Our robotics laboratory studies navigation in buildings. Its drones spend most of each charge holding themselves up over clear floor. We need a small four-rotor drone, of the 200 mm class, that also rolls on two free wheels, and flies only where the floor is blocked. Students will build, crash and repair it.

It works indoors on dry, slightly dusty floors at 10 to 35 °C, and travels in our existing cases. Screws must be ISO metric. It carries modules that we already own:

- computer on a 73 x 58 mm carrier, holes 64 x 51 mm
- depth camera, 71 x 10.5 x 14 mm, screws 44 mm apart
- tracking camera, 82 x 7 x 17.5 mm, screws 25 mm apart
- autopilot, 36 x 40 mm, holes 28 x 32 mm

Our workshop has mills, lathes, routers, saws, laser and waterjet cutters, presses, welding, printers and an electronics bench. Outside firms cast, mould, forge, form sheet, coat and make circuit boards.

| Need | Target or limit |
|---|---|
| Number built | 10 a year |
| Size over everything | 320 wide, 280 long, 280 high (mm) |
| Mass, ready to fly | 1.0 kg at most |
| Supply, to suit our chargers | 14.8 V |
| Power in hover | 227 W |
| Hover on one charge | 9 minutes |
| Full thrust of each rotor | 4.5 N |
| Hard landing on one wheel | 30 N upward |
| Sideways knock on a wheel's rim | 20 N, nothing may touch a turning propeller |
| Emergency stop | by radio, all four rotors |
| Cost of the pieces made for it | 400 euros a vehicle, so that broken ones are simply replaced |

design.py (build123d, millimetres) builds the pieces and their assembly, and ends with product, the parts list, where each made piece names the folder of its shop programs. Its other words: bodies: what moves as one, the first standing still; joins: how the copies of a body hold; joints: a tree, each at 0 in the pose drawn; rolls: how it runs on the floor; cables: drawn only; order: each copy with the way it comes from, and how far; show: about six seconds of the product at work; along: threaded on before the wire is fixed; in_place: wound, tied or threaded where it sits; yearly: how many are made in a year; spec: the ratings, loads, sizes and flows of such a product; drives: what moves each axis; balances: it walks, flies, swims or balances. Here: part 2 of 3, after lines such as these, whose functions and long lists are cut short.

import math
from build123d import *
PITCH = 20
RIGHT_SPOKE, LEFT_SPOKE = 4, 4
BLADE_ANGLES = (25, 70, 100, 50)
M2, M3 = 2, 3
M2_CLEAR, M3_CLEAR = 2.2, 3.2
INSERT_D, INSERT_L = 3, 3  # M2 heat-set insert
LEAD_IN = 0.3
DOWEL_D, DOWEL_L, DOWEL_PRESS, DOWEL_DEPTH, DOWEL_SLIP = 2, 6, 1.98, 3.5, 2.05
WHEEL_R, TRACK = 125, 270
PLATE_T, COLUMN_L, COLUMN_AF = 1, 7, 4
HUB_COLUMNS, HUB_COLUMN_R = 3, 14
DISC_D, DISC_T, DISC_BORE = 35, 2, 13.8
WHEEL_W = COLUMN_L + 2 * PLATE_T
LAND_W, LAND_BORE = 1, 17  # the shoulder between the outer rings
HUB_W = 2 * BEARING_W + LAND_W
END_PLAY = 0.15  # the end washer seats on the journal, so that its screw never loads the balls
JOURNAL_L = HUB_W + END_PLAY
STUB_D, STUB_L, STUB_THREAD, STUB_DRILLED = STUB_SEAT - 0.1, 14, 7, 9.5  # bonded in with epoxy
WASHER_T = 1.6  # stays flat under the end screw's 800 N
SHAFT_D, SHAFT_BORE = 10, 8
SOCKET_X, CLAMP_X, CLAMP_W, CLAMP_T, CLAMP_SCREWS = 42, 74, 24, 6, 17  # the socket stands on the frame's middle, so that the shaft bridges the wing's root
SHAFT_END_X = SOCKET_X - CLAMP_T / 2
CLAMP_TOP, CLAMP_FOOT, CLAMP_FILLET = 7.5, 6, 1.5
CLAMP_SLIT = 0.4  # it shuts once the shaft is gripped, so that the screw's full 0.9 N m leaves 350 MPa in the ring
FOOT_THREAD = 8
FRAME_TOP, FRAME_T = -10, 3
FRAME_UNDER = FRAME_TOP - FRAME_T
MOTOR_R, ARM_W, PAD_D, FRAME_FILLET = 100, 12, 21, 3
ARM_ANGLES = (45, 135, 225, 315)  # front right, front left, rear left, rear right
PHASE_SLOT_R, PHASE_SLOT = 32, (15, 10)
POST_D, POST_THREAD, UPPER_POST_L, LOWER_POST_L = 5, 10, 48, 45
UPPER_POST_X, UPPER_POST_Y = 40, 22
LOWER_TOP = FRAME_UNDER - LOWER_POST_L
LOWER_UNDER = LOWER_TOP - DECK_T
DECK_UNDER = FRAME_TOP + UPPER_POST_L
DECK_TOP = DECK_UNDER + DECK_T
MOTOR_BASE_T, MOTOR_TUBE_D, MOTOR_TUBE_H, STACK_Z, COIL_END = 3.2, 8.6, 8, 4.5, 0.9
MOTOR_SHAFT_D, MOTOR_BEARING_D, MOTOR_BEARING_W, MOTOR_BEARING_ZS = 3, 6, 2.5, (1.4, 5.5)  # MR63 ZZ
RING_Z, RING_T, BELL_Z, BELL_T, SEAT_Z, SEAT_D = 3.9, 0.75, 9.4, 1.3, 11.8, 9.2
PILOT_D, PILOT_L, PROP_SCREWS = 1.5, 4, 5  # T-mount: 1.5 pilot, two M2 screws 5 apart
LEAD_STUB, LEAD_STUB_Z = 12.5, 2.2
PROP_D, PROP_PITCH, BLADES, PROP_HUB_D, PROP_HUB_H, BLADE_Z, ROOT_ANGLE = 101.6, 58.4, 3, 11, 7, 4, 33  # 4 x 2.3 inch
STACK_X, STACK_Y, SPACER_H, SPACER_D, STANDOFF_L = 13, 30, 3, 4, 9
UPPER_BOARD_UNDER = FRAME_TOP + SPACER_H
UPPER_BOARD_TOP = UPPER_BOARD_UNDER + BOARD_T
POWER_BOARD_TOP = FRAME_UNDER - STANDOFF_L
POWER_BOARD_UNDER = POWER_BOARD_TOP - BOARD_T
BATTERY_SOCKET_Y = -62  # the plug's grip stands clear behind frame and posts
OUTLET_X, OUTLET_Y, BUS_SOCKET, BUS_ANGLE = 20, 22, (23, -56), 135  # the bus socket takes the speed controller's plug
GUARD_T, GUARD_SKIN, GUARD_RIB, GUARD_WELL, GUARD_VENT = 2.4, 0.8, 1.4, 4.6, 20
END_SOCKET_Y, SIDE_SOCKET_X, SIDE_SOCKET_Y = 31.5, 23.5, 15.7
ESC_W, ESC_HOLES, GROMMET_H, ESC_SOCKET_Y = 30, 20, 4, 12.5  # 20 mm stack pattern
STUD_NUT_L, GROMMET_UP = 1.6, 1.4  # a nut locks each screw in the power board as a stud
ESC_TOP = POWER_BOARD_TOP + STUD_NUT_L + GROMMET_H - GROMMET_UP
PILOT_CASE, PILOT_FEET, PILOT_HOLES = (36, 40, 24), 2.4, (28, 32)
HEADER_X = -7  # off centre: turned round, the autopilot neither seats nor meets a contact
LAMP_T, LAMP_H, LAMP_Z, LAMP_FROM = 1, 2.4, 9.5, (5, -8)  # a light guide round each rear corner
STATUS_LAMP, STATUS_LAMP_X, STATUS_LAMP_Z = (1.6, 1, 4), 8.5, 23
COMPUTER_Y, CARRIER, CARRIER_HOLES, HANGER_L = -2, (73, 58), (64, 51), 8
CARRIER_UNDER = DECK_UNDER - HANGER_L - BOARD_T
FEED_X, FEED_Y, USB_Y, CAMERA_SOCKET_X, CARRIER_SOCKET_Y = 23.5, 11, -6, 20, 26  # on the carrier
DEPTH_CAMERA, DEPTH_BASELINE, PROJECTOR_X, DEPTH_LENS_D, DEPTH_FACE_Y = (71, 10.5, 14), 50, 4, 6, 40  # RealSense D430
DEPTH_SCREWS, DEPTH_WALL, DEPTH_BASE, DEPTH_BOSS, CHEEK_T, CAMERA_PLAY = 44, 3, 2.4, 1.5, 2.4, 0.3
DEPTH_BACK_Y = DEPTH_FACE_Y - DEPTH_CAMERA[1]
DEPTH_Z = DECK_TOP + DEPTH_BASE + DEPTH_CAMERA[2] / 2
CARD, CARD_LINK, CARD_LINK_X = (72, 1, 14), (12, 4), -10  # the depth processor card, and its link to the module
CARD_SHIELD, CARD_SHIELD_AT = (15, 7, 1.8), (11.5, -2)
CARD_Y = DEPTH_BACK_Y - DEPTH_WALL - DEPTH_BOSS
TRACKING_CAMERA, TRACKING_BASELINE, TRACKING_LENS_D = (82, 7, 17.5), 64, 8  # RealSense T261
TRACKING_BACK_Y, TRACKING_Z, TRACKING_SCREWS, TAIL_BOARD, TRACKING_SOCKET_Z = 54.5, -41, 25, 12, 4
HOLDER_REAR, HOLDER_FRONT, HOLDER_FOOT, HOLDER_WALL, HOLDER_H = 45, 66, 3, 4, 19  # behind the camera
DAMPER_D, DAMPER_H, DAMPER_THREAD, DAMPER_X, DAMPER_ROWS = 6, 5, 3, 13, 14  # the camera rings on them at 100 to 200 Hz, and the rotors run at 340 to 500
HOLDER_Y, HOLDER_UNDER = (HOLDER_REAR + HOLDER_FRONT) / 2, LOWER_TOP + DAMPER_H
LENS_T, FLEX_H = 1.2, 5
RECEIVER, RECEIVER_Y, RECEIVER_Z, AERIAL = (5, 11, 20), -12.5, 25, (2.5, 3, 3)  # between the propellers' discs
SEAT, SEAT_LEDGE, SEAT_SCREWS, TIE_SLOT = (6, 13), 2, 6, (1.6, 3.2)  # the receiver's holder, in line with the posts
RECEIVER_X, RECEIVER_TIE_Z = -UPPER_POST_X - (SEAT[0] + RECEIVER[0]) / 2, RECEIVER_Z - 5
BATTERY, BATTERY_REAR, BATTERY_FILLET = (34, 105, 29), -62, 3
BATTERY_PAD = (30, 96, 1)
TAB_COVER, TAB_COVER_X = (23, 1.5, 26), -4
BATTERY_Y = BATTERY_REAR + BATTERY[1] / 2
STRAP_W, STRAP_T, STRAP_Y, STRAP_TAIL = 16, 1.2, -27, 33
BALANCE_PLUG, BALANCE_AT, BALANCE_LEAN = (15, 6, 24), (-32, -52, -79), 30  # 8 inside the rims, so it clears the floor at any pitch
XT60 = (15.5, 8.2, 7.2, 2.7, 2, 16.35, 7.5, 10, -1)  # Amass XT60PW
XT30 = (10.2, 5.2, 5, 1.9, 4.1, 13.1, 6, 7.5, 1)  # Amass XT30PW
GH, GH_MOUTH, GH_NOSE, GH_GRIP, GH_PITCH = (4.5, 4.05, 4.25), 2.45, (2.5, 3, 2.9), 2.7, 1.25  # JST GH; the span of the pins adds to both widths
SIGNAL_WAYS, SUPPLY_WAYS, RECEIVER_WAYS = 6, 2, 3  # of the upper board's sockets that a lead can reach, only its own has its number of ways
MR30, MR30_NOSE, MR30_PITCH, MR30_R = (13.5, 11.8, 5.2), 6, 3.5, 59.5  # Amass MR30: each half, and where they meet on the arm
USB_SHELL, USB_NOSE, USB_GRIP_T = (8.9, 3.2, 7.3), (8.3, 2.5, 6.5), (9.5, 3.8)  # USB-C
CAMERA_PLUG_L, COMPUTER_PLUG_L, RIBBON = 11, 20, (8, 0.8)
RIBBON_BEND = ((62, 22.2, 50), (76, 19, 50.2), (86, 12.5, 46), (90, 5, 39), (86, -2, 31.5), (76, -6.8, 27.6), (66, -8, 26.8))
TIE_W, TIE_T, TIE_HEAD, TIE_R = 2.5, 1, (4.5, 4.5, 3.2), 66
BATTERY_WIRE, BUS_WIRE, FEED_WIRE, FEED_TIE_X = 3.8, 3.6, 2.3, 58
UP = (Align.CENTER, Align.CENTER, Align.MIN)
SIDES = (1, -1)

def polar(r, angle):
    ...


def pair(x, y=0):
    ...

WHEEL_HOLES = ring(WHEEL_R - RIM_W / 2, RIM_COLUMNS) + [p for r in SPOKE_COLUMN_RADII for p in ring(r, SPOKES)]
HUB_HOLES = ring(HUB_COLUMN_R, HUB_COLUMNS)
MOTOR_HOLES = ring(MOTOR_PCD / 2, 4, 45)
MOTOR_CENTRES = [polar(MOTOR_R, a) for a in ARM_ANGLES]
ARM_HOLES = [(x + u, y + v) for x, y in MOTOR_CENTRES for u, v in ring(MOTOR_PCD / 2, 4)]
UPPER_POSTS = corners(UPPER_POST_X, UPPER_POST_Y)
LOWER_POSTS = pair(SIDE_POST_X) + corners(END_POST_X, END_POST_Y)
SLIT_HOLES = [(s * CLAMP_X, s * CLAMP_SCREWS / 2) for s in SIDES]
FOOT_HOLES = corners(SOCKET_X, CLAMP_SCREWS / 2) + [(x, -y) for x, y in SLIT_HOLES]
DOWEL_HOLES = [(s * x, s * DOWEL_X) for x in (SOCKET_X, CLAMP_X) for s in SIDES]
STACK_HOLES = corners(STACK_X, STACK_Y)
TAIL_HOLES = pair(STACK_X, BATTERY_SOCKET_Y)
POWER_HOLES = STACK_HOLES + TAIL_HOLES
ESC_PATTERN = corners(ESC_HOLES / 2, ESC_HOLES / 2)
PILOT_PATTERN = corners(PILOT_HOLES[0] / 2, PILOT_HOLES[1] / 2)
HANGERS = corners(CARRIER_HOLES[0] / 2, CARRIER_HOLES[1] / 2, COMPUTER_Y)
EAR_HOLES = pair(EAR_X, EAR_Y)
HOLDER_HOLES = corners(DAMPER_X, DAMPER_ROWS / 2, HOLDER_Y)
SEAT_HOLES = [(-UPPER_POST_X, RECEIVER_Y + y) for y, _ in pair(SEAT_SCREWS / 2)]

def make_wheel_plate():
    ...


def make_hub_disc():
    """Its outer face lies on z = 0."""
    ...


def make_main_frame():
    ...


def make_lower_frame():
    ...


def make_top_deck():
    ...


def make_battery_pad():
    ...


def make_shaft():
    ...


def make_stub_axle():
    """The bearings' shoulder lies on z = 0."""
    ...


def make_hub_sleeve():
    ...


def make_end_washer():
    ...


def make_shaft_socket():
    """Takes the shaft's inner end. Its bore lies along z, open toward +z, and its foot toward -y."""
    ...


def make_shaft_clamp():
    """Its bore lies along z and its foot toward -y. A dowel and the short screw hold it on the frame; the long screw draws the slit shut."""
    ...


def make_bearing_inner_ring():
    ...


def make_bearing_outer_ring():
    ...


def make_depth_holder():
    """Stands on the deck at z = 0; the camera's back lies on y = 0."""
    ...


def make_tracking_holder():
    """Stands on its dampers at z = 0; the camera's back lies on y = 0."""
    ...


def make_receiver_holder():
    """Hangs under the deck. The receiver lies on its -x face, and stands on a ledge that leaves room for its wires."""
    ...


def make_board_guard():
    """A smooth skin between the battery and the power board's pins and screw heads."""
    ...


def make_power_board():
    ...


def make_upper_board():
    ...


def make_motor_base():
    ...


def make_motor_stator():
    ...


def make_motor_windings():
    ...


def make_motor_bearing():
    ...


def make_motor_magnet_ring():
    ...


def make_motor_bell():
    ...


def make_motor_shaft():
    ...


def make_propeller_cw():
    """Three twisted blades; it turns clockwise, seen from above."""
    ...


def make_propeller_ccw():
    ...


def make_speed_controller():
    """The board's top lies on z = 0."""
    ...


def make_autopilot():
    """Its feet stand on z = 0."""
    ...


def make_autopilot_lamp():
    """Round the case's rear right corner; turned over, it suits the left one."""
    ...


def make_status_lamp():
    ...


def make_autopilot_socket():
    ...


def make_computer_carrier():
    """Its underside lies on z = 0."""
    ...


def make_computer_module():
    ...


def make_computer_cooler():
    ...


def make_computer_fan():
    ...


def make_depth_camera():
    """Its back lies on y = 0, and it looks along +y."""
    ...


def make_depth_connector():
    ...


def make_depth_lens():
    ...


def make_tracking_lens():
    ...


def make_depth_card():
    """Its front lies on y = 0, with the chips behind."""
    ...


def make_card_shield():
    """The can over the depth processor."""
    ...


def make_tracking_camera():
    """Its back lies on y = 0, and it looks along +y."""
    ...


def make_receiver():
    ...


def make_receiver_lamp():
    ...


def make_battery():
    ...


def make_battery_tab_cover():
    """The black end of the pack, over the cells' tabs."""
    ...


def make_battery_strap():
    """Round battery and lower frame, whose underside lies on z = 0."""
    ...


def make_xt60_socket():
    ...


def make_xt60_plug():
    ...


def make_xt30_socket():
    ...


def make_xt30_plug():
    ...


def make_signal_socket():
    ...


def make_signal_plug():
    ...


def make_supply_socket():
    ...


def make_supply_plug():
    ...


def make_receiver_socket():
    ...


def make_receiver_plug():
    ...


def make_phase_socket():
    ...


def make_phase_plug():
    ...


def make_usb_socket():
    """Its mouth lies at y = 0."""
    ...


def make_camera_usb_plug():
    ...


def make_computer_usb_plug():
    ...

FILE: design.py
def make_usb_ribbon():
    """Flat lead in the body's frame: it leaves the camera on edge, loops out to the right and comes back flat."""
    start = (CARD[0] / 2 + CAMERA_PLUG_L, CARD_Y - CARD[1] - USB_SHELL[1] / 2, DEPTH_Z)
    end = (CARRIER[0] / 2 + COMPUTER_PLUG_L, COMPUTER_Y + USB_Y, CARRIER_UNDER - USB_SHELL[1] / 2)
    with BuildPart() as ribbon:
        with BuildLine(mode=Mode.PRIVATE):
            path = Spline(start, *RIBBON_BEND, end, tangents=((1, 0, 0), (-1, 0, 0)))
        for k in range(17):
            along, twist = path % (k / 16), math.radians(90 * (1 - math.cos(math.pi * (k / 16) ** 1.3)) / 2)
            across = Vector(0, -math.sin(twist), math.cos(twist))
            with BuildSketch(Plane(path @ (k / 16), across - along * across.dot(along), along)):
                Rectangle(*RIBBON)
        loft()
    return ribbon.part


def make_balance_plug():
    """JST XH plug of five ways in its pull guard; the wires enter at z = 0."""
    width, thick, length = BALANCE_PLUG
    with BuildPart() as plug:
        with Locations((0, 0, -length / 2)):
            Box(width, thick, length)
        chamfer(plug.edges().filter_by(Axis.Y).group_by(Axis.Z)[-1], 3.5)
        fillet(plug.edges().filter_by(Axis.Y).group_by(Axis.Z)[0], 1.5)
        with Locations((0, 0, -length)):
            with GridLocations(2.5, 1, 5, 1):
                Box(1.2, 1.2, 8, mode=Mode.SUBTRACT)
        with Locations((0, thick / 2, -length / 2), (0, -thick / 2, -length / 2)):
            Box(width / 2, 1.2, length / 2, mode=Mode.SUBTRACT)  # finger hollows
    return plug.part


def cable_tie(bundle, head_at):
    with BuildPart() as tie:
        with BuildSketch():
            add(offset(bundle, TIE_T, mode=Mode.PRIVATE))
            add(bundle, mode=Mode.SUBTRACT)
        extrude(amount=TIE_W / 2, both=True)
        with Locations((0, head_at - TIE_HEAD[2] / 2)):
            Box(TIE_HEAD[0], TIE_HEAD[2], TIE_HEAD[1])
    return tie.part


def make_arm_tie():
    """Round an arm, whose top lies on y = 0, and the phase connector on it."""
    with BuildSketch() as bundle:
        with Locations((0, (MR30[2] - FRAME_T) / 2)):
            Rectangle(ARM_W, MR30[2] + FRAME_T)
    return cable_tie(bundle.sketch, -FRAME_T)


def make_receiver_tie():
    """Through the holder's slot at the origin, and round the receiver toward -y."""
    face, half = -SEAT[0] / 2, SEAT[1] / 2
    with BuildSketch() as bundle:
        Polygon(*pair(half, -TIE_SLOT[0] / 2), (-half, face), *pair(-RECEIVER[1] / 2, face - RECEIVER[0]), (half, face), align=None)
    return cable_tie(bundle.sketch, face - RECEIVER[0])


def make_feed_tie():
    """Round the shaft at the origin and the computer's two supply wires, toward +y."""
    r = SHAFT_D / 2
    with BuildSketch() as bundle:
        with BuildLine():
            Polyline((r, 0), (r, r + FEED_WIRE), (-r, r + FEED_WIRE), (-r, 0))
            ThreePointArc((-r, 0), (0, -r), (r, 0))
        make_face()
        fillet(bundle.vertices().group_by(Axis.Y)[-1], FEED_WIRE / 2)
    return cable_tie(bundle.sketch, -r - 0.2)


# ================================================================ standard parts

def column(length):
    with BuildPart() as hexagon:
        with BuildSketch():
            RegularPolygon(COLUMN_AF / 2, 6, major_radius=False)
        extrude(amount=length)
        Hole(M2 / 2)
    return hexagon.part


def make_wheel_column():
    return column(COLUMN_L)


def make_board_standoff():
    return column(STANDOFF_L)


def make_computer_hanger():
    return column(HANGER_L)


def make_stud_nut():
    """ISO 4032 M2"""
    return column(STUD_NUT_L)


def make_lock_nut():
    """ISO 10511 M2"""
    with BuildPart() as nut:
        add(column(1.6))
        Cylinder(1.8, 2.2, align=UP)  # collar with the nylon ring
        Hole(M2 / 2)
    return nut.part


def post(length):
    with BuildPart() as rod:
        Cylinder(POST_D / 2, length, align=UP)
        chamfer(rod.edges().filter_by(GeomType.CIRCLE), 0.2)
        with Locations((0, 0, 0), (0, 0, length - POST_THREAD)):
            Cylinder(M3 / 2, POST_THREAD, align=UP, mode=Mode.SUBTRACT)
    return rod.part


def make_upper_post():
    return post(UPPER_POST_L)


def make_lower_post():
    return post(LOWER_POST_L)


def make_board_spacer():
    with BuildPart() as spacer:
        Cylinder(SPACER_D / 2, SPACER_H, align=UP)
        Hole(M2_CLEAR / 2)
    return spacer.part


def make_dowel():
    """ISO 2338"""
    with BuildPart() as dowel:
        Cylinder(DOWEL_D / 2, DOWEL_L, align=UP)
        chamfer(dowel.edges().filter_by(GeomType.CIRCLE), 0.2)
    return dowel.part


def make_damper():
    """Silicone between a tapped cup below and a stud above."""
    with BuildPart() as damper:
        Cylinder(DAMPER_D / 2, DAMPER_H, align=UP)
        chamfer(damper.edges().filter_by(GeomType.CIRCLE), LEAD_IN)
        with Locations((0, 0, DAMPER_H)):
            Cylinder(M2 / 2, DAMPER_THREAD, align=UP)
        Cylinder(M2 / 2, DAMPER_THREAD, align=UP, mode=Mode.SUBTRACT)
    return damper.part


def make_insert():
    with BuildPart() as insert:
        with Locations((0, 0, -INSERT_L)):
            Cylinder(INSERT_D / 2, INSERT_L, align=UP)
        Hole(M2 / 2)
    return insert.part


def make_pan_screw(length):
    """ISO 7045 M2"""
    with BuildPart() as screw:
        with BuildSketch(Plane.XZ):
            with BuildLine():
                Polyline((1.2, 1.6), (0, 1.6), (0, -length), (M2 / 2, -length), (M2 / 2, 0), (2, 0), (2, 0.7))
                RadiusArc((2, 0.7), (1.2, 1.6), -1.2)
            make_face()
        revolve(axis=Axis.Z)
        with Locations((0, 0, 1.6)):
            Box(2, 0.5, 2, mode=Mode.SUBTRACT)
            Box(0.5, 2, 2, mode=Mode.SUBTRACT)
    return screw.part


def make_cap_screw(length):
    """ISO 4762 M2"""
    with BuildPart() as screw:
        Cylinder(1.9, 2, align=UP)
        chamfer(screw.edges().group_by(Axis.Z)[-1], 0.15)
        with Locations((0, 0, -length)):
            Cylinder(M2 / 2, length, align=UP)
        with BuildSketch(Plane.XY.offset(2)):
            RegularPolygon(0.75, 6, major_radius=False)
        extrude(amount=-1.1, mode=Mode.SUBTRACT)
    return screw.part


def make_button_screw(length):
    """ISO 7380 M3"""
    with BuildPart() as screw:
        with BuildSketch(Plane.XZ):
            with BuildLine():
                Polyline((1.2, 1.65), (0, 1.65), (0, -length), (M3 / 2, -length), (M3 / 2, 0), (2.85, 0), (2.85, 0.25))
                RadiusArc((2.85, 0.25), (1.2, 1.65), -3)
            make_face()
        revolve(axis=Axis.Z)
        with BuildSketch(Plane.XY.offset(1.65)):
            RegularPolygon(1, 6, major_radius=False)
        extrude(amount=-1.1, mode=Mode.SUBTRACT)
    return screw.part


# ================================================================ places
TILT = Rot(-PITCH, 0, 0)
BODY = Pos(0, 0, WHEEL_R) * TILT
FLIP = Rot(180, 0, 0)
ABOVE, BELOW, AHEAD, BEHIND, RIGHT, LEFT = (0, 0, 1), (0, 0, -1), (0, 1, 0), (0, -1, 0), (1, 0, 0), (-1, 0, 0)


def at(x, y, z, up=ABOVE, x_dir=RIGHT):
    return BODY * Plane((x, y, z), x_dir, up).location


def facing(x, y, z, mouth, up=ABOVE):
    """A connector that sits on a face at x, y, z with its mouth toward mouth."""
    return at(x, y, z, up, Vector(mouth).cross(Vector(up)))


AXLES = [at(s * TRACK / 2, 0, 0, (s, 0, 0), AHEAD) for s in SIDES]  # z points outward
WHEELS = [AXLES[0] * Rot(0, 0, RIGHT_SPOKE), AXLES[1] * Rot(0, 0, -LEFT_SPOKE)]
WHEEL_FACES = [w * side for w in WHEELS for side in (FLIP, Pos())]  # inner, outer
MOTORS = [at(*c, FRAME_TOP) * Rot(0, 0, a + 180) for c, a in zip(MOTOR_CENTRES, ARM_ANGLES)]
ROTORS = [m * Rot(0, 0, a) for m, a in zip(MOTORS, BLADE_ANGLES)]
PHASE_PAIRS = [at(*polar(MR30_R, a), FRAME_TOP) * Rot(0, 0, a) for a in ARM_ANGLES]
COMPUTER = at(0, COMPUTER_Y, CARRIER_UNDER)
BUS_MOUTH = (*polar(1, BUS_ANGLE), 0)
XT60_PORTS = [facing(0, BATTERY_SOCKET_Y, POWER_BOARD_TOP, BEHIND),  # battery in
              facing(*BUS_SOCKET, POWER_BOARD_TOP, BUS_MOUTH)]  # out to the speed controller
XT30_PORTS = [facing(OUTLET_X, OUTLET_Y, POWER_BOARD_TOP, RIGHT),  # 12 V out
              facing(-OUTLET_X, OUTLET_Y, POWER_BOARD_TOP, LEFT),  # 5 V out
              facing(FEED_X, COMPUTER_Y + FEED_Y, CARRIER_UNDER, RIGHT, BELOW)]  # computer in
SIGNAL_PORTS = [facing(0, END_SOCKET_Y, UPPER_BOARD_TOP, AHEAD),  # upper board: to the speed controller
                facing(0, -END_SOCKET_Y, UPPER_BOARD_TOP, BEHIND),  # to the computer
                facing(0, ESC_SOCKET_Y, ESC_TOP, AHEAD),  # speed controller
                facing(0, COMPUTER_Y - CARRIER_SOCKET_Y, CARRIER_UNDER, BEHIND, BELOW),  # computer: serial
                facing(CAMERA_SOCKET_X, COMPUTER_Y + CARRIER_SOCKET_Y, CARRIER_UNDER, AHEAD, BELOW),  # computer: tracking camera
                facing((TRACKING_CAMERA[0] + TAIL_BOARD) / 2, TRACKING_BACK_Y + 1, TRACKING_Z + TRACKING_SOCKET_Z, ABOVE, AHEAD)]
SUPPLY_PORT = facing(-SIDE_SOCKET_X, SIDE_SOCKET_Y, UPPER_BOARD_TOP, LEFT)  # upper board: 5 V in
RECEIVER_PORT = facing(-SIDE_SOCKET_X, -SIDE_SOCKET_Y, UPPER_BOARD_TOP, LEFT)  # to the receiver
USB_PORTS = [facing(CARD[0] / 2, CARD_Y - CARD[1], DEPTH_Z, RIGHT, BEHIND), facing(CARRIER[0] / 2, COMPUTER_Y + USB_Y, CARRIER_UNDER, RIGHT, BELOW)]
BALANCE_PLACE = at(*BALANCE_AT) * Rot(0, BALANCE_LEAN, 0)

if __name__ == "__main__":
    wheel_plate, hub_disc, wheel_column, hub_sleeve = make_wheel_plate(), make_hub_disc(), make_wheel_column(), make_hub_sleeve()
    inner_ring, outer_ring, end_washer = make_bearing_inner_ring(), make_bearing_outer_ring(), make_end_washer()
    shaft, stub_axle, shaft_socket, shaft_clamp, dowel = make_shaft(), make_stub_axle(), make_shaft_socket(), make_shaft_clamp(), make_dowel()
    upper_post, lower_post, standoff, spacer, hanger = make_upper_post(), make_lower_post(), make_board_standoff(), make_board_spacer(), make_computer_hanger()
    motor_base, stator, windings, motor_bearing = make_motor_base(), make_motor_stator(), make_motor_windings(), make_motor_bearing()
    magnet_ring, bell, motor_shaft, prop_ccw, prop_cw = make_motor_magnet_ring(), make_motor_bell(), make_motor_shaft(), make_propeller_ccw(), make_propeller_cw()
    xt30_socket, xt30_plug, signal_socket, signal_plug = make_xt30_socket(), make_xt30_plug(), make_signal_socket(), make_signal_plug()
    phase_socket, phase_plug, arm_tie, usb_socket = make_phase_socket(), make_phase_plug(), make_arm_tie(), make_usb_socket()
    lamp, depth_lens, tracking_lens, insert, nut = make_autopilot_lamp(), make_depth_lens(), make_tracking_lens(), make_insert(), make_lock_nut()
    xt60_socket, xt60_plug, stud_nut, damper = make_xt60_socket(), make_xt60_plug(), make_stud_nut(), make_damper()
    pan = {n: make_pan_screw(n) for n in (4, 5, 6, 10, 12)}
    socket_cap = {n: make_cap_screw(n) for n in (6, 10)}
    button = {n: make_button_screw(n) for n in (6, 10, 20)}
    assembly = Compound(children=[
        at(0, 0, FRAME_UNDER) * make_main_frame(),  # Main frame-1
        at(0, 0, LOWER_UNDER) * make_lower_frame(),  # Lower frame-1
        at(0, 0, DECK_UNDER) * make_top_deck(),  # Top deck-1
        *[at(*p, FRAME_TOP) * upper_post for p in UPPER_POSTS],  # Upper post
        *[at(*p, LOWER_TOP) * lower_post for p in LOWER_POSTS],  # Lower post
        *[at(*p, FRAME_UNDER, BELOW) * button[10] for p in UPPER_POSTS],  # Frame screw
        *[at(*p, FRAME_TOP) * button[10] for p in LOWER_POSTS],  # Frame screw
        *[at(*p, DECK_TOP) * button[6] for p in UPPER_POSTS],  # Deck screw
        *[at(*p, LOWER_UNDER, BELOW) * button[6] for p in LOWER_POSTS],  # Deck screw
        *[at(s * SOCKET_X, 0, 0, (s, 0, 0), (0, s, 0)) * shaft_socket for s in SIDES],  # Shaft socket
        *[at(s * CLAMP_X, 0, 0, (s, 0, 0), (0, s, 0)) * shaft_clamp for s in SIDES],  # Shaft clamp
        *[at(*p, FRAME_UNDER) * dowel for p in DOWEL_HOLES],  # Dowel
        *[at(*p, FRAME_UNDER, BELOW) * button[10] for p in FOOT_HOLES],  # Foot screw
        *[at(*p, FRAME_UNDER, BELOW) * button[20] for p in SLIT_HOLES],  # Clamp screw
        *[a * Pos(0, 0, SHAFT_END_X - TRACK / 2) * shaft for a in AXLES],  # Shaft
        *[a * Pos(0, 0, -HUB_W / 2) * stub_axle for a in AXLES],  # Stub axle
        *[a * Pos(0, 0, z) * inner_ring for a in AXLES for z in (-HUB_W / 2, LAND_W / 2)],  # Bearing inner ring
        *[w * Pos(0, 0, z) * outer_ring for w in WHEELS for z in (-HUB_W / 2, LAND_W / 2)],  # Bearing outer ring
        *[a * Pos(0, 0, HUB_W / 2 + END_PLAY) * end_washer for a in AXLES],  # End washer
        *[a * Pos(0, 0, HUB_W / 2 + END_PLAY + WASHER_T) * button[6] for a in AXLES],  # End screw
        *[f * Pos(0, 0, COLUMN_L / 2) * wheel_plate for f in WHEEL_FACES],  # Wheel plate
        *[f * Pos(0, 0, WHEEL_W / 2 + DISC_T) * FLIP * hub_disc for f in WHEEL_FACES],  # Hub disc
        *[w * hub_sleeve for w in WHEELS],  # Hub sleeve
        *[w * Pos(*p, -COLUMN_L / 2) * wheel_column for w in WHEELS for p in WHEEL_HOLES + HUB_HOLES],  # Wheel column
        *[f * Pos(*p, WHEEL_W / 2) * pan[4] for f in WHEEL_FACES for p in WHEEL_HOLES],  # Column screw
        *[f * Pos(*p, WHEEL_W / 2 + DISC_T) * pan[6] for f in WHEEL_FACES for p in HUB_HOLES],  # Hub screw
        *[m * motor_base for m in MOTORS],  # Motor base
        *[m * stator for m in MOTORS],  # Motor stator
        *[m * windings for m in MOTORS],  # Motor windings
        *[m * Pos(0, 0, z) * motor_bearing for m in MOTORS for z in MOTOR_BEARING_ZS],  # Motor bearing
        *[r * magnet_ring for r in ROTORS],  # Motor magnet ring
        *[r * bell for r in ROTORS],  # Motor bell
        *[r * motor_shaft for r in ROTORS],  # Motor shaft
        *[at(*p, FRAME_UNDER, BELOW) * socket_cap[6] for p in ARM_HOLES],  # Motor screw
        *[r * Pos(0, 0, SEAT_Z) * prop_ccw for r in ROTORS[0::2]],  # Propeller CCW
        *[r * Pos(0, 0, SEAT_Z) * prop_cw for r in ROTORS[1::2]],  # Propeller CW
        *[r * Pos(*p, SEAT_Z + PROP_HUB_H) * socket_cap[10] for r in ROTORS for p in pair(PROP_SCREWS / 2)],  # Propeller screw
        *[p * phase_socket for p in PHASE_PAIRS],  # Phase socket
        *[p * phase_plug for p in PHASE_PAIRS],  # Phase plug
        *[p * Pos(TIE_R - MR30_R, 0, 0) * Plane.YZ.location * arm_tie for p in PHASE_PAIRS],  # Arm tie
        at(0, 0, ESC_TOP) * make_speed_controller(),  # Speed controller-1
        *[at(*p, POWER_BOARD_UNDER, BELOW) * pan[10] for p in ESC_PATTERN],  # Stud screw
        *[at(*p, POWER_BOARD_TOP) * stud_nut for p in ESC_PATTERN],  # Stud nut
        *[at(*p, ESC_TOP + GROMMET_UP) * nut for p in ESC_PATTERN],  # Lock nut
        *[at(*p, FRAME_TOP) * spacer for p in STACK_HOLES],  # Board spacer
        *[at(*p, UPPER_BOARD_TOP) * pan[12] for p in STACK_HOLES],  # Stack screw
        *[at(*p, FRAME_TOP) * pan[6] for p in TAIL_HOLES],  # Tail screw
        *[at(*p, POWER_BOARD_TOP) * standoff for p in POWER_HOLES],  # Board standoff
        at(0, 0, POWER_BOARD_UNDER) * make_power_board(),  # Power board-1
        at(0, 0, POWER_BOARD_UNDER - GUARD_T) * make_board_guard(),  # Board guard-1
        at(0, 0, UPPER_BOARD_UNDER) * make_upper_board(),  # Upper board-1
        *[at(*p, POWER_BOARD_UNDER, BELOW) * pan[5] for p in POWER_HOLES],  # Board screw
        *[at(*p, UPPER_BOARD_UNDER, BELOW) * pan[5] for p in PILOT_PATTERN],  # Board screw
        *[at(*p, CARRIER_UNDER, BELOW) * pan[5] for p in HANGERS],  # Board screw
        *[at(*p, DECK_TOP) * pan[5] for p in HANGERS],  # Board screw
        at(HEADER_X, 0, UPPER_BOARD_TOP) * make_autopilot_socket(),  # Autopilot socket-1
        at(0, 0, UPPER_BOARD_TOP) * make_autopilot(),  # Autopilot-1
        *[at(0, 0, UPPER_BOARD_TOP + LAMP_Z) * Rot(0, turn, 0) * lamp for turn in (0, 180)],  # Autopilot lamp
        at(STATUS_LAMP_X, (STATUS_LAMP[1] - PILOT_CASE[1]) / 2, UPPER_BOARD_TOP + STATUS_LAMP_Z) * make_status_lamp(),  # Status lamp-1
        *[at(*p, DECK_UNDER - HANGER_L) * hanger for p in HANGERS],  # Computer hanger
        COMPUTER * make_computer_carrier(),  # Computer carrier-1
        COMPUTER * make_computer_module(),  # Computer module-1
        COMPUTER * make_computer_cooler(),  # Computer cooler-1
        COMPUTER * make_computer_fan(),  # Computer fan-1
        at(0, DEPTH_BACK_Y, DECK_TOP) * make_depth_holder(),  # Depth holder-1
        at(0, DEPTH_BACK_Y, DEPTH_Z) * make_depth_camera(),  # Depth camera-1
        *[at(x, DEPTH_FACE_Y - LENS_T, DEPTH_Z, AHEAD) * depth_lens for x in (DEPTH_BASELINE / 2, PROJECTOR_X, -DEPTH_BASELINE / 2)],  # Depth lens
        at(CARD_LINK_X, DEPTH_FACE_Y - LENS_T, DEPTH_Z + (FLEX_H - DEPTH_CAMERA[2]) / 2, AHEAD) * make_depth_connector(),  # Depth connector-1
        at(0, CARD_Y, DEPTH_Z) * make_depth_card(),  # Depth card-1
        at(CARD_SHIELD_AT[0], CARD_Y - CARD[1], DEPTH_Z + CARD_SHIELD_AT[1], BEHIND) * make_card_shield(),  # Card shield-1
        *[at(x, CARD_Y - CARD[1], DEPTH_Z, BEHIND) * pan[10] for x, _ in pair(DEPTH_SCREWS / 2)],  # Depth camera screw
        at(0, TRACKING_BACK_Y, HOLDER_UNDER) * make_tracking_holder(),  # Tracking holder-1
        *[at(*p, LOWER_TOP) * damper for p in HOLDER_HOLES],  # Damper
        at(0, TRACKING_BACK_Y, TRACKING_Z) * make_tracking_camera(),  # Tracking camera-1
        *[at(x, TRACKING_BACK_Y + TRACKING_CAMERA[1] - LENS_T, TRACKING_Z, AHEAD) * tracking_lens for x, _ in pair(TRACKING_BASELINE / 2)],  # Tracking lens
        *[at(x, TRACKING_BACK_Y - HOLDER_WALL, TRACKING_Z, BEHIND) * pan[10] for x, _ in pair(TRACKING_SCREWS / 2)],  # Tracking camera screw
        *[at(*p, DECK_TOP, BELOW) * insert for p in EAR_HOLES],  # Insert
        *[at(*p, DECK_UNDER) * insert for p in SEAT_HOLES],  # Insert
        *[at(*p, HOLDER_UNDER, BELOW) * insert for p in HOLDER_HOLES],  # Insert
        *[at(*p, DECK_UNDER, BELOW) * pan[4] for p in EAR_HOLES],  # Holder screw
        *[at(*p, DECK_TOP) * pan[4] for p in SEAT_HOLES],  # Holder screw
        *[at(*p, LOWER_UNDER, BELOW) * pan[4] for p in HOLDER_HOLES],  # Holder screw
        at(-UPPER_POST_X, RECEIVER_Y, RECEIVER_Z - RECEIVER[2] / 2 - SEAT_LEDGE) * make_receiver_holder(),  # Receiver holder-1
        at(RECEIVER_X, RECEIVER_Y, RECEIVER_Z) * make_receiver(),  # Receiver-1
        at(RECEIVER_X, RECEIVER_Y - RECEIVER[1] / 2 - 0.4, RECEIVER_Z + 1) * make_receiver_lamp(),  # Receiver lamp-1
        at(-UPPER_POST_X, RECEIVER_Y, RECEIVER_TIE_Z, ABOVE, BEHIND) * make_receiver_tie(),  # Receiver tie-1
        at(FEED_TIE_X, 0, 0, RIGHT, BELOW) * make_feed_tie(),  # Feed tie-1
        at(0, BATTERY_Y, LOWER_TOP) * make_battery_pad(),  # Battery pad-1
        at(0, BATTERY_Y, LOWER_TOP + BATTERY_PAD[2]) * make_battery(),  # Battery-1
        at(TAB_COVER_X, BATTERY_REAR, LOWER_TOP + BATTERY_PAD[2] + BATTERY[2] / 2) * make_battery_tab_cover(),  # Battery tab cover-1
        at(0, STRAP_Y, LOWER_UNDER) * make_battery_strap(),  # Battery strap-1
        BALANCE_PLACE * make_balance_plug(),  # Balance plug-1
        *[p * xt60_socket for p in XT60_PORTS],  # XT60 socket
        *[p * xt60_plug for p in XT60_PORTS],  # XT60 plug
        *[p * xt30_socket for p in XT30_PORTS],  # XT30 socket
        *[p * xt30_plug for p in XT30_PORTS],  # XT30 plug
        *[p * signal_socket for p in SIGNAL_PORTS],  # Signal socket
        *[p * signal_plug for p in SIGNAL_PORTS],  # Signal plug
        SUPPLY_PORT * make_supply_socket(),  # Supply socket-1
        SUPPLY_PORT * make_supply_plug(),  # Supply plug-1
        RECEIVER_PORT * make_receiver_socket(),  # Receiver socket-1
        RECEIVER_PORT * make_receiver_plug(),  # Receiver plug-1
        *[p * usb_socket for p in USB_PORTS],  # USB socket
        USB_PORTS[0] * make_camera_usb_plug(),  # Camera USB plug-1
        USB_PORTS[1] * make_computer_usb_plug(),  # Computer USB plug-1
        BODY * make_usb_ribbon(),  # USB ribbon-1
    ])


# ================================================================ product
def spot(x, y, z, place=BODY):
    return [round(v, 3) for v in (place * Pos(x, y, z)).position]


def way(direction, place=BODY):
    return [round(v, 6) for v in (place * Pos(Vector(direction).normalized())).position - place.position]


def copies(name, first, last=None):
    return [f"{name}-{k}" for k in range(first, (last or first) + 1)]


def share(name, count, k):
    """The k-th run of count copies."""
    return copies(name, k * count + 1, (k + 1) * count)


def put(names, direction=ABOVE, travel=30):
    return {"put": names if isinstance(names, list) else [names], "from": way(direction), "travel": travel}


def tapped(d, *runs):
    return [{"male": False, "d": d, "pitch": {M2: 0.4, M3: 0.5}[d], "from": list(a), "to": list(b)} for a, b in runs]


def made(folder, material, finish, **more):
    return {"folder": folder, "material": material, "finish": finish, **more}


def bought(name, material, finish, grams, **more):
    return {"bought": name, "material": material, "finish": finish, "grams": grams, **more}


def screw(size):
    return {"bought": size, "finish": "blackened steel"}


def hexagon_standoff(length, grams, kind="aluminium"):
    material, finish = {"aluminium": ("aluminium 6061-T6", "black anodised"), "nylon": ("PA6", "black plastic")}[kind]
    return bought(f"hexagon standoff M2 x {length}, female-female, 4 across flats, {kind}", material, finish, grams, threads=tapped(M2, ((0, 0, 0), (0, 0, length))))


def round_post(length, grams):
    return bought(f"aluminium round standoff M3 x {length}, female-female, outside 5", "aluminium 6061-T6", "black anodised", grams,
                  threads=tapped(M3, ((0, 0, 0), (0, 0, POST_THREAD)), ((0, 0, length), (0, 0, length - POST_THREAD))))


def wire(d, colour, *points):
    """A lead on the body, through (point, direction) pairs."""
    return {"d": d, "finish": f"{colour} rubber", "through": [["body", p, t] for p, t in points]}

def via(x, y, z, direction, place=BODY):
    return spot(x, y, z, place), way(direction, place)


def power_end(place, sizes, pole, sense):
    """The PLUS or MINUS terminal at the back of an XT plug; sense is 1 where the lead leaves it, and -1 where it arrives."""
    _, high, pitch, _, _, mouth, _, grip, minus = sizes
    return via(-pole * minus * pitch / 2, mouth + grip, high / 2, (0, sense, 0), place)


def pin_x(pin, ways=SIGNAL_WAYS):
    return ((ways + 1) / 2 - pin) * GH_PITCH


def signal_end(place, pin, sense, ways=SIGNAL_WAYS):
    """The same for a pin of a GH plug."""
    return via(pin_x(pin, ways), GH_MOUTH + GH_GRIP, GH[2] / 2, (0, sense, 0), place)


def phase_wires(n):
    """From the speed controller up through the frame to the plug on arm n, and from its socket on to the motor."""
    sx, sy = (math.copysign(1, v) for v in MOTOR_CENTRES[n])
    arm, out = PHASE_PAIRS[n], []
    for k in (-1, 0, 1):
        across = k * sx * sy
        out.append(wire(1.6, "black", via(sx * (ESC_W / 2 - 1), sy * (5 + 2.6 * k), ESC_TOP + 0.8, (sx, sy, 0)),
                        via(PHASE_SLOT_R - MR30_R, 2.4 * across - 0.6 * sx * sy, -FRAME_T / 2, (1, 0.2 * sx * sy, 0.5), arm),
                        via(-MR30[0], MR30_PITCH * across, MR30[2] / 2, RIGHT, arm)))
        out.append(wire(1.6, "black", via(MR30[0], MR30_PITCH * k, MR30[2] / 2, RIGHT, arm), via(MOTOR_R - LEAD_STUB - MR30_R, 1.8 * k, LEAD_STUB_Z, RIGHT, arm)))
    return out


def stator_parts(n):
    return [f"Motor base-{n + 1}", f"Motor stator-{n + 1}", f"Motor windings-{n + 1}", *share("Motor bearing", 2, n)]


def rotor_parts(n):
    return [f"Motor bell-{n + 1}", f"Motor magnet ring-{n + 1}", f"Motor shaft-{n + 1}"]


def wheel_parts(n):
    return [*share("Wheel plate", 2, n), *share("Hub disc", 2, n), f"Hub sleeve-{n + 1}", *share("Bearing outer ring", 2, n),
            *share("Wheel column", len(WHEEL_HOLES + HUB_HOLES), n), *share("Column screw", 2 * len(WHEEL_HOLES), n), *share("Hub screw", 2 * HUB_COLUMNS, n)]


def wheel_steps(n):
    inward, outward = (LEFT, RIGHT)[::SIDES[n]]
    inner, outer = 2 * n, 2 * n + 1
    bearing = lambda k: [f"Bearing outer ring-{k + 1}", f"Bearing inner ring-{k + 1}"]
    return [{"group": f"hub {n + 1}", "steps": [{"put": [f"Hub sleeve-{n + 1}"]}, put(bearing(inner), inward, 12), put(bearing(outer), outward, 12)]},
            {"group": WHEEL_NAMES[n], "steps": [
                {"put": [f"Wheel plate-{inner + 1}"]}, put(share("Wheel column", len(WHEEL_HOLES + HUB_HOLES), n), outward, 12), put(share("Column screw", len(WHEEL_HOLES), inner), inward, 8),
                put(f"Hub disc-{inner + 1}", inward, 8), put(share("Hub screw", HUB_COLUMNS, inner), inward, 8), put(f"@hub {n + 1}", outward, 15),
                put(f"Wheel plate-{outer + 1}", outward, 10), put(share("Column screw", len(WHEEL_HOLES), outer), outward, 8),
                put(f"Hub disc-{outer + 1}", outward, 8), put(share("Hub screw", HUB_COLUMNS, outer), outward, 8)]},
            put(f"@{WHEEL_NAMES[n]}", outward, 30), put(f"End washer-{n + 1}", outward, 10), put(f"End screw-{n + 1}", outward, 12)]


WHEEL_NAMES = ("right wheel", "left wheel")
ROTOR_NAMES = ("front right rotor", "front left rotor", "rear left rotor", "rear right rotor")
PROPELLERS = ("Propeller CCW-1", "Propeller CW-1", "Propeller CCW-2", "Propeller CW-2")
MOUNTS = copies("Shaft socket", 1, 2) + copies("Shaft clamp", 1, 2)
PLUS, MINUS = 1, -1
CARBON_STOCK = "carbon fibre laminate"
LAMINATE = "phenolic laminate"
CARBON, RED = "#202124 plastic", "#b8322e"
MOTOR = "brushless outrunner motor 2203.5, 2850 KV, 14.8 V, 17 A peak, T-mount"
WHEEL_BEARING = "ball bearing 6800 ZZ, 10 x 19 x 5"
AUTOPILOT = "autopilot core module CUAV V5+, with inertial sensors on inner dampers, 5 V 2 W"
JETSON = "computer Jetson Xavier NX on a compact carrier with cooler and fan, 12 V 15 W"
D430 = "depth camera module RealSense D430"
D4 = "depth processor card RealSense D4, 5 V 2 W"
T261 = "tracking camera module RealSense T261, 5 V 1.5 W"
RADIO = "radio receiver 2.4 GHz, 5 V"
PACK = "lithium polymer battery pack 4S, 14.8 V, 2300 mAh, 45 C, with balance lead"
USB_LEAD = "flat USB-C cable, 130 mm"
LEAD_X, LEAD_Y = BATTERY[0] / 2, BATTERY_REAR + 4  # the leads leave the pack sideways at its rear corners, outside the posts, so that it slides out with them on
LEAD_Z, BALANCE_Z = LOWER_TOP + BATTERY_PAD[2] + 6, LOWER_TOP + BATTERY_PAD[2] + BATTERY[2] / 2


def spin(turns):
    return {name: 360 * turns * (-1) ** n for n, name in enumerate(ROTOR_NAMES)}


product = {
    "name": "Rolling quadrotor with two passive wheels",
    "yearly": 10,  # a research vehicle, built by its laboratory
    "pieces": {
        "Main frame": made("main_frame", LAMINATE, CARBON),
        "Lower frame": made("lower_frame", LAMINATE, CARBON),
        "Top deck": made("top_deck", LAMINATE, CARBON),
        "Wheel plate": made("wheel_plate", CARBON_STOCK, CARBON),  # fibres at 0, 45, 90 and 135 degrees, since the spokes run three ways
        "Hub disc": made("hub_disc", LAMINATE, CARBON),
        "Shaft": made("shaft", LAMINATE, CARBON),
        "Hub sleeve": made("hub_sleeve", "aluminium 6061-T6", "aluminium"),
        "Stub axle": made("stub_axle", "aluminium 7075-T6", "aluminium", threads=tapped(M3, ((0, 0, JOURNAL_L), (0, 0, JOURNAL_L - STUB_THREAD)))),
        "End washer": made("end_washer", "aluminium 7075-T6", "aluminium"),
        "Shaft socket": made("shaft_socket", "aluminium 6061-T6", "black anodised", threads=tapped(M3, *(((x, FRAME_TOP, 0), (x, FRAME_TOP + FOOT_THREAD, 0)) for x, _ in pair(CLAMP_SCREWS / 2)))),
        "Shaft clamp": made("shaft_clamp", "aluminium 7075-T6", "black anodised", threads=tapped(M3, ((CLAMP_SCREWS / 2, CLAMP_SLIT / 2, 0), (CLAMP_SCREWS / 2, CLAMP_TOP, 0)),
                                                                                                 ((-CLAMP_SCREWS / 2, FRAME_TOP, 0), (-CLAMP_SCREWS / 2, FRAME_TOP + FOOT_THREAD, 0)))),
        "Depth holder": made("depth_holder", "PETG", "#303236 plastic"),
        "Tracking holder": made("tracking_holder", "PETG", "#303236 plastic"),
        "Receiver holder": made("receiver_holder", "PETG", "#303236 plastic"),
        "Board guard": made("board_guard", "PETG", "#303236 plastic"),
        "Battery pad": made("battery_pad", "rubber EPDM", "black rubber"),
        "Power board": made("power_board", "FR4", "black plastic"),
        "Upper board": made("upper_board", "FR4", "black plastic"),
        "Bearing inner ring": bought(WHEEL_BEARING, "bearing steel 100Cr6", "steel", 1.8),
        "Bearing outer ring": bought(WHEEL_BEARING, "bearing steel 100Cr6", "steel", 3.4),
        "Wheel column": hexagon_standoff(COLUMN_L, 0.09, "nylon"),  # 3 mm of thread at each end: it strips at about 300 N, and a knock on the rim asks 90
        "Board standoff": hexagon_standoff(STANDOFF_L, 0.26),
        "Computer hanger": hexagon_standoff(HANGER_L, 0.23),
        "Damper": bought("anti-vibration mount M2, 6 x 5, silicone 30 Shore A, stud and tapped hole", "silicone", "black rubber", 0.4,
                         threads=[*tapped(M2, ((0, 0, 0), (0, 0, DAMPER_THREAD))), {"male": True, "d": M2, "pitch": 0.4, "from": [0, 0, DAMPER_H + DAMPER_THREAD], "to": [0, 0, DAMPER_H]}]),
        "Board spacer": bought("nylon spacer M2 x 3, plain, outside 4", "PA6", "black plastic", 0.03),
        "Upper post": round_post(UPPER_POST_L, 2.3),
        "Lower post": round_post(LOWER_POST_L, 2),
        "Motor base": bought(MOTOR, "aluminium 7075", "black anodised", 1.7, threads=tapped(M2, *(((*p, 0), (*p, MOTOR_BASE_T)) for p in MOTOR_HOLES))),
        "Motor stator": bought(MOTOR, "electrical steel", "steel", 4.6),
        "Motor windings": bought(MOTOR, "copper", "copper", 5),
        "Motor bearing": bought(MOTOR, "bearing steel 100Cr6", "steel", 0.3),
        "Motor magnet ring": bought(MOTOR, "steel and neodymium magnets", "blackened steel", 5.4),
        "Motor bell": bought(MOTOR, "aluminium 7075", "#b39a45 paint", 1.7, threads=tapped(M2, *(((*p, SEAT_Z), (*p, MOTOR_TUBE_H + 0.1)) for p in pair(PROP_SCREWS / 2)))),
        "Motor shaft": bought(MOTOR, "stainless steel", "steel", 0.7),
        "Propeller CCW": bought("propeller 4023, three blades, anticlockwise, T-mount", "PC", "#85888e plastic", 2),
        "Propeller CW": bought("propeller 4023, three blades, clockwise, T-mount", "PC", "#85888e plastic", 2),
        "Speed controller": bought("four-in-one brushless speed controller, 14.8 V, 4 x 35 A, 20 mm pattern, with current limit per channel", "FR4", "black plastic", 9),
        "Autopilot": bought(AUTOPILOT, "aluminium", "#9b9da6 paint", 40, threads=tapped(M2, *(((*p, 0), (*p, 5)) for p in PILOT_PATTERN))),
        "Autopilot lamp": bought(AUTOPILOT, "PC", "#30c8ff plastic", 0.05),
        "Status lamp": bought(AUTOPILOT, "PC", "#a878ff plastic", 0.01),
        "Autopilot socket": bought("pin socket 2 x 10, 1.27 mm, surface mount", "PA6", "black plastic", 0.4),
        "Computer carrier": bought(JETSON, "FR4", "#3b3a38 plastic", 32),
        "Computer module": bought(JETSON, "FR4", "#2c3a32 plastic", 22),
        "Computer cooler": bought(JETSON, "aluminium", "black anodised", 30),
        "Computer fan": bought(JETSON, "PBT", "#45474b plastic", 5),
        "Depth camera": bought(D430, "aluminium", "#a9abae paint", 15, threads=tapped(M2, *(((x, 0, 0), (x, 6, 0)) for x, _ in pair(DEPTH_SCREWS / 2)))),
        "Depth lens": bought(D430, "glass", "#1c232e plastic", 0.1),
        "Depth connector": bought(D430, "polyimide", "#b9793c plastic", 0.1),
        "Depth card": bought(D4, "FR4", "#4a6650 plastic", 4.7),
        "Card shield": bought(D4, "nickel silver", "steel", 0.3),
        "Tracking camera": bought(T261, "aluminium", "#66686b paint", 22, threads=tapped(M2, *(((x, 0, 0), (x, TRACKING_CAMERA[1], 0)) for x, _ in pair(TRACKING_SCREWS / 2)))),
        "Tracking lens": bought(T261, "glass", "#1c232e plastic", 0.1),
        "Receiver": bought(RADIO, "FR4", "#2a1c1e plastic", 1.8),
        "Receiver lamp": bought(RADIO, "PC", "#ff3a3a plastic", 0.01),
        "Battery": bought(PACK, "lithium polymer", "#c9c7c2 plastic", 227),
        "Battery tab cover": bought(PACK, "PVC", "#1e1a20 plastic", 1),
        "Balance plug": bought("balance plug JST XH, five ways, with pull guard", "PA6", "#d9dade plastic", 1.5),
        "Battery strap": bought("hook-and-loop battery strap 16 x 200", "fabric", "black fabric", 3),
        "Arm tie": bought("nylon cable tie, 2.5 wide, drawn round a flat arm", "PA6", "black plastic", 0.2, flexible=True),
        "Receiver tie": bought("nylon cable tie, 2.5 wide, drawn round receiver and holder", "PA6", "black plastic", 0.2, flexible=True),
        "Feed tie": bought("nylon cable tie, 2.5 wide, drawn round a shaft and two wires", "PA6", "black plastic", 0.2, flexible=True),
        "XT60 socket": bought("connector XT60PW-M, 60 A", "PA6", "black plastic", 3.5),
        "XT60 plug": bought("connector XT60-F, 60 A", "PA6", "black plastic", 3.5),
        "XT30 socket": bought("connector XT30PW-M, 30 A", "PA6", "#d8b526 plastic", 1.1),
        "XT30 plug": bought("connector XT30U-F, 30 A", "PA6", "#d8b526 plastic", 1),
        "Phase socket": bought("connector MR30-M, three poles, 30 A", "PA6", "black plastic", 1.3),
        "Phase plug": bought("connector MR30-F, three poles, 30 A", "PA6", "black plastic", 1.3),
        "Signal socket": bought("socket JST GH, six ways, side entry", "PA6", "#e4e0d2 plastic", 0.2),
        "Signal plug": bought("plug JST GH, six ways", "PA6", "white plastic", 0.15),
        "Supply socket": bought("socket JST GH, two ways, side entry", "PA6", "#e4e0d2 plastic", 0.1),
        "Supply plug": bought("plug JST GH, two ways", "PA6", "white plastic", 0.06),
        "Receiver socket": bought("socket JST GH, three ways, side entry", "PA6", "#e4e0d2 plastic", 0.13),
        "Receiver plug": bought("plug JST GH, three ways", "PA6", "white plastic", 0.08),
        "USB socket": bought("USB-C socket, surface mount", "stainless steel", "steel", 0.5),
        "Camera USB plug": bought(USB_LEAD, "stainless steel", "aluminium", 1),
        "Computer USB plug": bought(USB_LEAD, "stainless steel", "aluminium", 1.5),
        "USB ribbon": bought(USB_LEAD, "copper on polyimide", "black rubber", 1.5, flexible=True),
        # screws that go into metal carry a nylon locking patch, and those in the nylon columns a thread lock for plastics
        "Frame screw": screw("ISO7380 M3x10"),
        "Deck screw": screw("ISO7380 M3x6"),
        "End screw": screw("ISO7380 M3x6"),
        "Foot screw": screw("ISO7380 M3x10"),
        "Clamp screw": screw("ISO7380 M3x20"),
        "Column screw": screw("ISO7045 M2x4"),
        "Holder screw": screw("ISO7045 M2x4"),
        "Hub screw": screw("ISO7045 M2x6"),
        "Tail screw": screw("ISO7045 M2x6"),
        "Board screw": screw("ISO7045 M2x5"),
        "Tracking camera screw": screw("ISO7045 M2x10"),
        "Depth camera screw": screw("ISO7045 M2x10"),
        "Stack screw": screw("ISO7045 M2x12"),
        "Stud screw": screw("ISO7045 M2x10"),
        "Motor screw": screw("ISO4762 M2x6"),
        "Propeller screw": screw("ISO4762 M2x10"),
        "Stud nut": {"bought": "ISO4032 M2"},
        "Dowel": {"bought": "ISO2338 2x6"},
        "Lock nut": {"bought": "ISO10511 M2"},
        "Insert": {"bought": "INSERT M2x3"},
    },
    "bodies": {
        "body": ["Main frame-1"],
        **{name: wheel_parts(n) for n, name in enumerate(WHEEL_NAMES)},
        **{name: [*rotor_parts(n), PROPELLERS[n], *share("Propeller screw", 2, n)] for n, name in enumerate(ROTOR_NAMES)},
    },
    "joins": [
        *[[f"Stub axle-{n}", f"Shaft-{n}", "glue"] for n in (1, 2)],
        *[[f"Shaft clamp-{n}", f"Shaft-{n}", "clamp"] for n in (1, 2)],
        *[[f"Dowel-{n}", mount, "press"] for n, mount in enumerate(MOUNTS, 1)],
        *[[f"Bearing outer ring-{n + 1}", f"Hub sleeve-{n // 2 + 1}", "press"] for n in range(4)],
        *[[f"Insert-{n}", holder, "press"] for n, holder in enumerate(["Depth holder-1"] * 2 + ["Receiver holder-1"] * 2 + ["Tracking holder-1"] * 4, 1)],  # knurled, and melted in
        ["Battery pad-1", "Lower frame-1", "glue"], ["Board guard-1", "Power board-1", "glue"],
        ["Battery tab cover-1", "Battery-1", "glue"],  # taped on under the pack's shrink sleeve
        ["Battery strap-1", "Battery-1", "tie"], ["Battery strap-1", "Lower frame-1", "tie"],  # closed by hook and loop
        ["Receiver tie-1", "Receiver-1", "tie"], ["Receiver tie-1", "Receiver holder-1", "tie"], ["Feed tie-1", "Shaft-1", "tie"],
        *[[f"Arm tie-{n}", held, "tie"] for n in range(1, 5) for held in (f"Phase socket-{n}", "Main frame-1")],
        *[[f"XT60 socket-{n}", "Power board-1", "solder"] for n in (1, 2)], *[[f"{kind} socket-1", "Upper board-1", "solder"] for kind in ("Autopilot", "Supply", "Receiver")],
        *[[f"XT30 socket-{n}", board, "solder"] for n, board in enumerate(["Power board-1"] * 2 + ["Computer carrier-1"], 1)],
        *[[f"Signal socket-{n}", board, "solder"] for n, board in enumerate(["Upper board-1"] * 2 + ["Speed controller-1"] + ["Computer carrier-1"] * 2 + ["Tracking camera-1"], 1)],
        ["USB socket-1", "Depth card-1", "solder"], ["Card shield-1", "Depth card-1", "solder"], ["USB socket-2", "Computer carrier-1", "solder"],
        # plugs are pushed in by hand, and held by their sprung contacts, the GH plugs also by a latch
        *[[f"{kind} plug-{n + 1}", f"{kind} socket-{n + 1}", "press"] for kind, count in (("XT60", 2), ("XT30", 3), ("Phase", 4), ("Signal", 6), ("Supply", 1), ("Receiver", 1)) for n in range(count)],
        ["Camera USB plug-1", "USB socket-1", "press"], ["Computer USB plug-1", "USB socket-2", "press"],
    ],
    "joints": [  # the wheels run free, and the body pitches on the same bearings, all round
        *[{"name": name, "type": "hinge", "on": "body", "moves": name, "at": spot(0, 0, 0, a), "axis": [1, 0, 0]} for name, a in zip(WHEEL_NAMES, AXLES)],
        *[{"name": name, "type": "hinge", "on": "body", "moves": name, "at": spot(0, 0, STACK_Z, m), "axis": way(ABOVE)} for name, m in zip(ROTOR_NAMES, MOTORS)],
    ],
    # Direct drive: 3.35 mN m an ampere, 10 A lasting and 14 A peak, where the speed controller holds it; 30,000 rpm under load.
    "drives": [{"joint": name, "by": [f"Motor stator-{n}", f"Motor magnet ring-{n}"], "rated": 0.033, "peak": 0.047, "speed": 180000} for n, name in enumerate(ROTOR_NAMES, 1)],
    "rolls": {"along": [0, 1, 0], "wheels": [["right wheel", "Wheel plate-2"], ["left wheel", "Wheel plate-4"]]},
    "balances": True,  # it flies; on the ground the body hangs with its centre of mass 13 mm under the axle
    # Rails
    #   14.8 V, 17 A in hover, 58 A at most (4 x 14 A, set in the speed controller, and the regulators): battery (100 A) - XT60 - main fuse (3 x 25 A) on the power board - XT60 - speed controller
    #   12 V, 2 A: 3 A fuse and regulator on the power board - right XT30 - computer, whose USB ports feed both cameras with 5 V, 0.9 A;
    #      it sinks to 11 V on a spent battery, and the carrier takes 9 to 19 V
    #   5 V, 1 A: 3 A fuse and regulator on the power board - left XT30 - two-way socket of the upper board - autopilot and receiver
    #   The pack has no cut-off, which would drop the aircraft: the autopilot reads its voltage, and lands at 3.4 V a cell.
    # Loads and inputs
    #   each motor: a 35 A channel of the speed controller - three 20 AWG wires - MR30 pair on its arm; no brake, no encoder
    #   speed controller: four throttle lines, battery voltage and ground - front socket of the upper board
    #   computer: serial ribbon - rear socket of the upper board; its fan plugs into its own carrier
    #   depth camera: processor card - flat USB-C lead - computer; tracking camera: four USB wires - computer
    #   stop: the radio's kill channel - receiver - three-way socket at the left rear - autopilot, which cuts all four drives; the XT60 isolates the battery
    "cables": [  # the depth camera's flat lead is among the pieces
        # battery leads and balance lead; the speed controller's leads; phase wires
        wire(BATTERY_WIRE, RED, via(LEAD_X, LEAD_Y, LEAD_Z, (1, -0.22, 0)), via(27.5, -71, -50, (0, -1, 0.05)), via(6, -101.5, -26.5, (-0.62, 0.04, 0.78)), power_end(XT60_PORTS[0], XT60, PLUS, -1)),
        wire(BATTERY_WIRE, "black", via(LEAD_X, LEAD_Y, LEAD_Z + 4.5, (1, -0.4, 0)), via(25.5, -70, -45.5, (0.05, -1, 0.22)), via(11.6, -101.5, -27, (-0.65, 0.07, 0.76)), power_end(XT60_PORTS[0], XT60, MINUS, -1)),
        *[wire(1.3, "#3a3338", via(-LEAD_X, LEAD_Y, BALANCE_Z - 2.8 * k, (-1, 0, -1.4)), via(1.5 * k, 0, 0, BELOW, BALANCE_PLACE)) for k in range(-2, 3)],
        *[wire(BUS_WIRE, colour, via(pole * XT60[2] / 2, 2 - ESC_W / 2, ESC_TOP + BUS_WIRE / 2, BEHIND), via(pole * XT60[2] / 2, -26.5, ESC_TOP + 0.2, (-0.03, -1, -0.05)),
               power_end(XT60_PORTS[1], XT60, pole, -1)) for pole, colour in ((PLUS, RED), (MINUS, "black"))],
        *[lead for n in range(4) for lead in phase_wires(n)],
        # 12 V to the computer, tied to the shaft where it passes between the propellers, and 5 V to the upper board; the wires of each pair cross once
        wire(FEED_WIRE, RED, power_end(XT30_PORTS[0], XT30, PLUS, 1), via(50, 13.8, -7, (-0.17, -0.8, 0.58)), via(FEED_TIE_X, (SHAFT_D + FEED_WIRE) / 2, -1.3, RIGHT),
             via(66.5, 6.5, 13.3, (-0.6, 0, 0.8)), power_end(XT30_PORTS[2], XT30, PLUS, -1)),
        wire(FEED_WIRE, "black", power_end(XT30_PORTS[0], XT30, MINUS, 1), via(48, 14.5, -9.2, (-0.4, -0.4, 0.83)), via(FEED_TIE_X, (SHAFT_D + FEED_WIRE) / 2, 1.3, RIGHT),
             via(65, 9, 13.7, (-0.55, 0.18, 0.82)), power_end(XT30_PORTS[2], XT30, MINUS, -1)),
        wire(1.2, RED, power_end(XT30_PORTS[1], XT30, PLUS, 1), via(-50, 19, -11.5, ABOVE), via(-42, 18.2, -4, RIGHT), signal_end(SUPPLY_PORT, 1, -1, SUPPLY_WAYS)),
        wire(1.2, "black", power_end(XT30_PORTS[1], XT30, MINUS, 1), via(-54, 19.5, -11, (0, -0.5, 1)), via(-43, 14, -2.5, (1, -0.1, 0)), signal_end(SUPPLY_PORT, 2, -1, SUPPLY_WAYS)),
        # speed controller, pin for pin
        *[wire(1, "black", signal_end(SIGNAL_PORTS[2], pin, 1), via(pin_x(pin), 41, ESC_TOP + GH[2] / 2, AHEAD), via(pin_x(pin), 47, -9.8, ABOVE), signal_end(SIGNAL_PORTS[0], pin, -1)) for pin in range(1, 7)],
        # serial ribbon: it lies flat, so pin 1 meets pin 6, and the upper board's socket is pinned to suit
        *[wire(1.1, "#d8d6e6", signal_end(SIGNAL_PORTS[1], pin, 1), via(-pin_x(pin), -46, 11, ABOVE), signal_end(SIGNAL_PORTS[3], 7 - pin, -1)) for pin in range(1, 7)],
        # receiver: ground, 5 V and signal
        *[wire(1, colour, via(RECEIVER_X, pin_x(pin, RECEIVER_WAYS) - SIDE_SOCKET_Y, RECEIVER_Z - RECEIVER[2] / 2, BELOW), via(-40, pin_x(pin, RECEIVER_WAYS) - SIDE_SOCKET_Y, 1, (1, 0, -0.9)),
               signal_end(RECEIVER_PORT, pin, -1, RECEIVER_WAYS)) for pin, colour in enumerate(("black", RED, "white"), 1)],
        # tracking camera: up through the frame's front slot, which keeps these thin wires out of the propeller
        *[wire(0.9, colour, signal_end(SIGNAL_PORTS[5], pin, 1), via(27, 55 + pin_x(pin), -19.5 - pin_x(pin), (-1, -0.1, 0)), via(4.8 - pin_x(pin), 53.5, -10, (-0.1, -0.1, 1)),
               via(15 - pin_x(pin), 42, 17, (0.5, -0.5, 1)), signal_end(SIGNAL_PORTS[4], pin, -1)) for pin, colour in ((2, RED), (3, "white"), (4, "#3f9a4a"), (5, "black"))],
    ],
    "order": [
        {"put": ["Main frame-1"]},
        put(copies("Upper post", 1, 4)), put(copies("Frame screw", 1, 4), BELOW, 14),
        put(copies("Lower post", 1, 6), BELOW), put(copies("Frame screw", 5, 10), ABOVE, 14),
        *[put(stator_parts(n) + rotor_parts(n)) for n in range(4)], put(copies("Motor screw", 1, 16), BELOW, 10),
        {"group": "speed controller", "steps": [{"put": ["Speed controller-1"]}, put("Signal socket-3", ABOVE, 10), put("Signal plug-3", AHEAD, 10)]},
        {"group": "power board", "steps": [{"put": ["Power board-1"]}, put([*copies("XT60 socket", 1, 2), *copies("XT30 socket", 1, 2)], ABOVE, 10),
                                           put(copies("Stud screw", 1, 4), BELOW, 14), put(copies("Stud nut", 1, 4), ABOVE, 10),
                                           put(copies("Board screw", 1, 6), BELOW, 8), put(copies("Board standoff", 1, 6), ABOVE, 15)]},
        {"group": "power", "steps": [{"put": ["@power board"]}, put("@speed controller", ABOVE, 15), put(copies("Lock nut", 1, 4), ABOVE, 10),  # built, soldered and plugged on the bench
                                     put("XT60 plug-2", BUS_MOUTH, 10), put("Board guard-1", BELOW, 10)]},
        put("@power", BELOW, 60), put(copies("Tail screw", 1, 2), ABOVE, 10),
        # the speed controller's phase plugs come up on end through the frame's slots before the upper board covers these, and are mated above the arms
        *[step for n in range(1, 5) for step in ({"group": f"phase pair {n}", "steps": [{"put": [f"Phase socket-{n}"]}, put(f"Phase plug-{n}", (*polar(-1, ARM_ANGLES[n - 1]), 0), 10)]}, put(f"@phase pair {n}"))],
        {"put": copies("Arm tie", 1, 4), "in_place": "tied"},
        {"group": "autopilot", "steps": [{"put": ["Upper board-1"]}, put(["Autopilot socket-1", *copies("Signal socket", 1, 2), "Supply socket-1", "Receiver socket-1"], ABOVE, 10),
                                         put(["Autopilot-1", "Status lamp-1", *copies("Autopilot lamp", 1, 2)], ABOVE, 15), put(copies("Board screw", 7, 10), BELOW, 8)]},
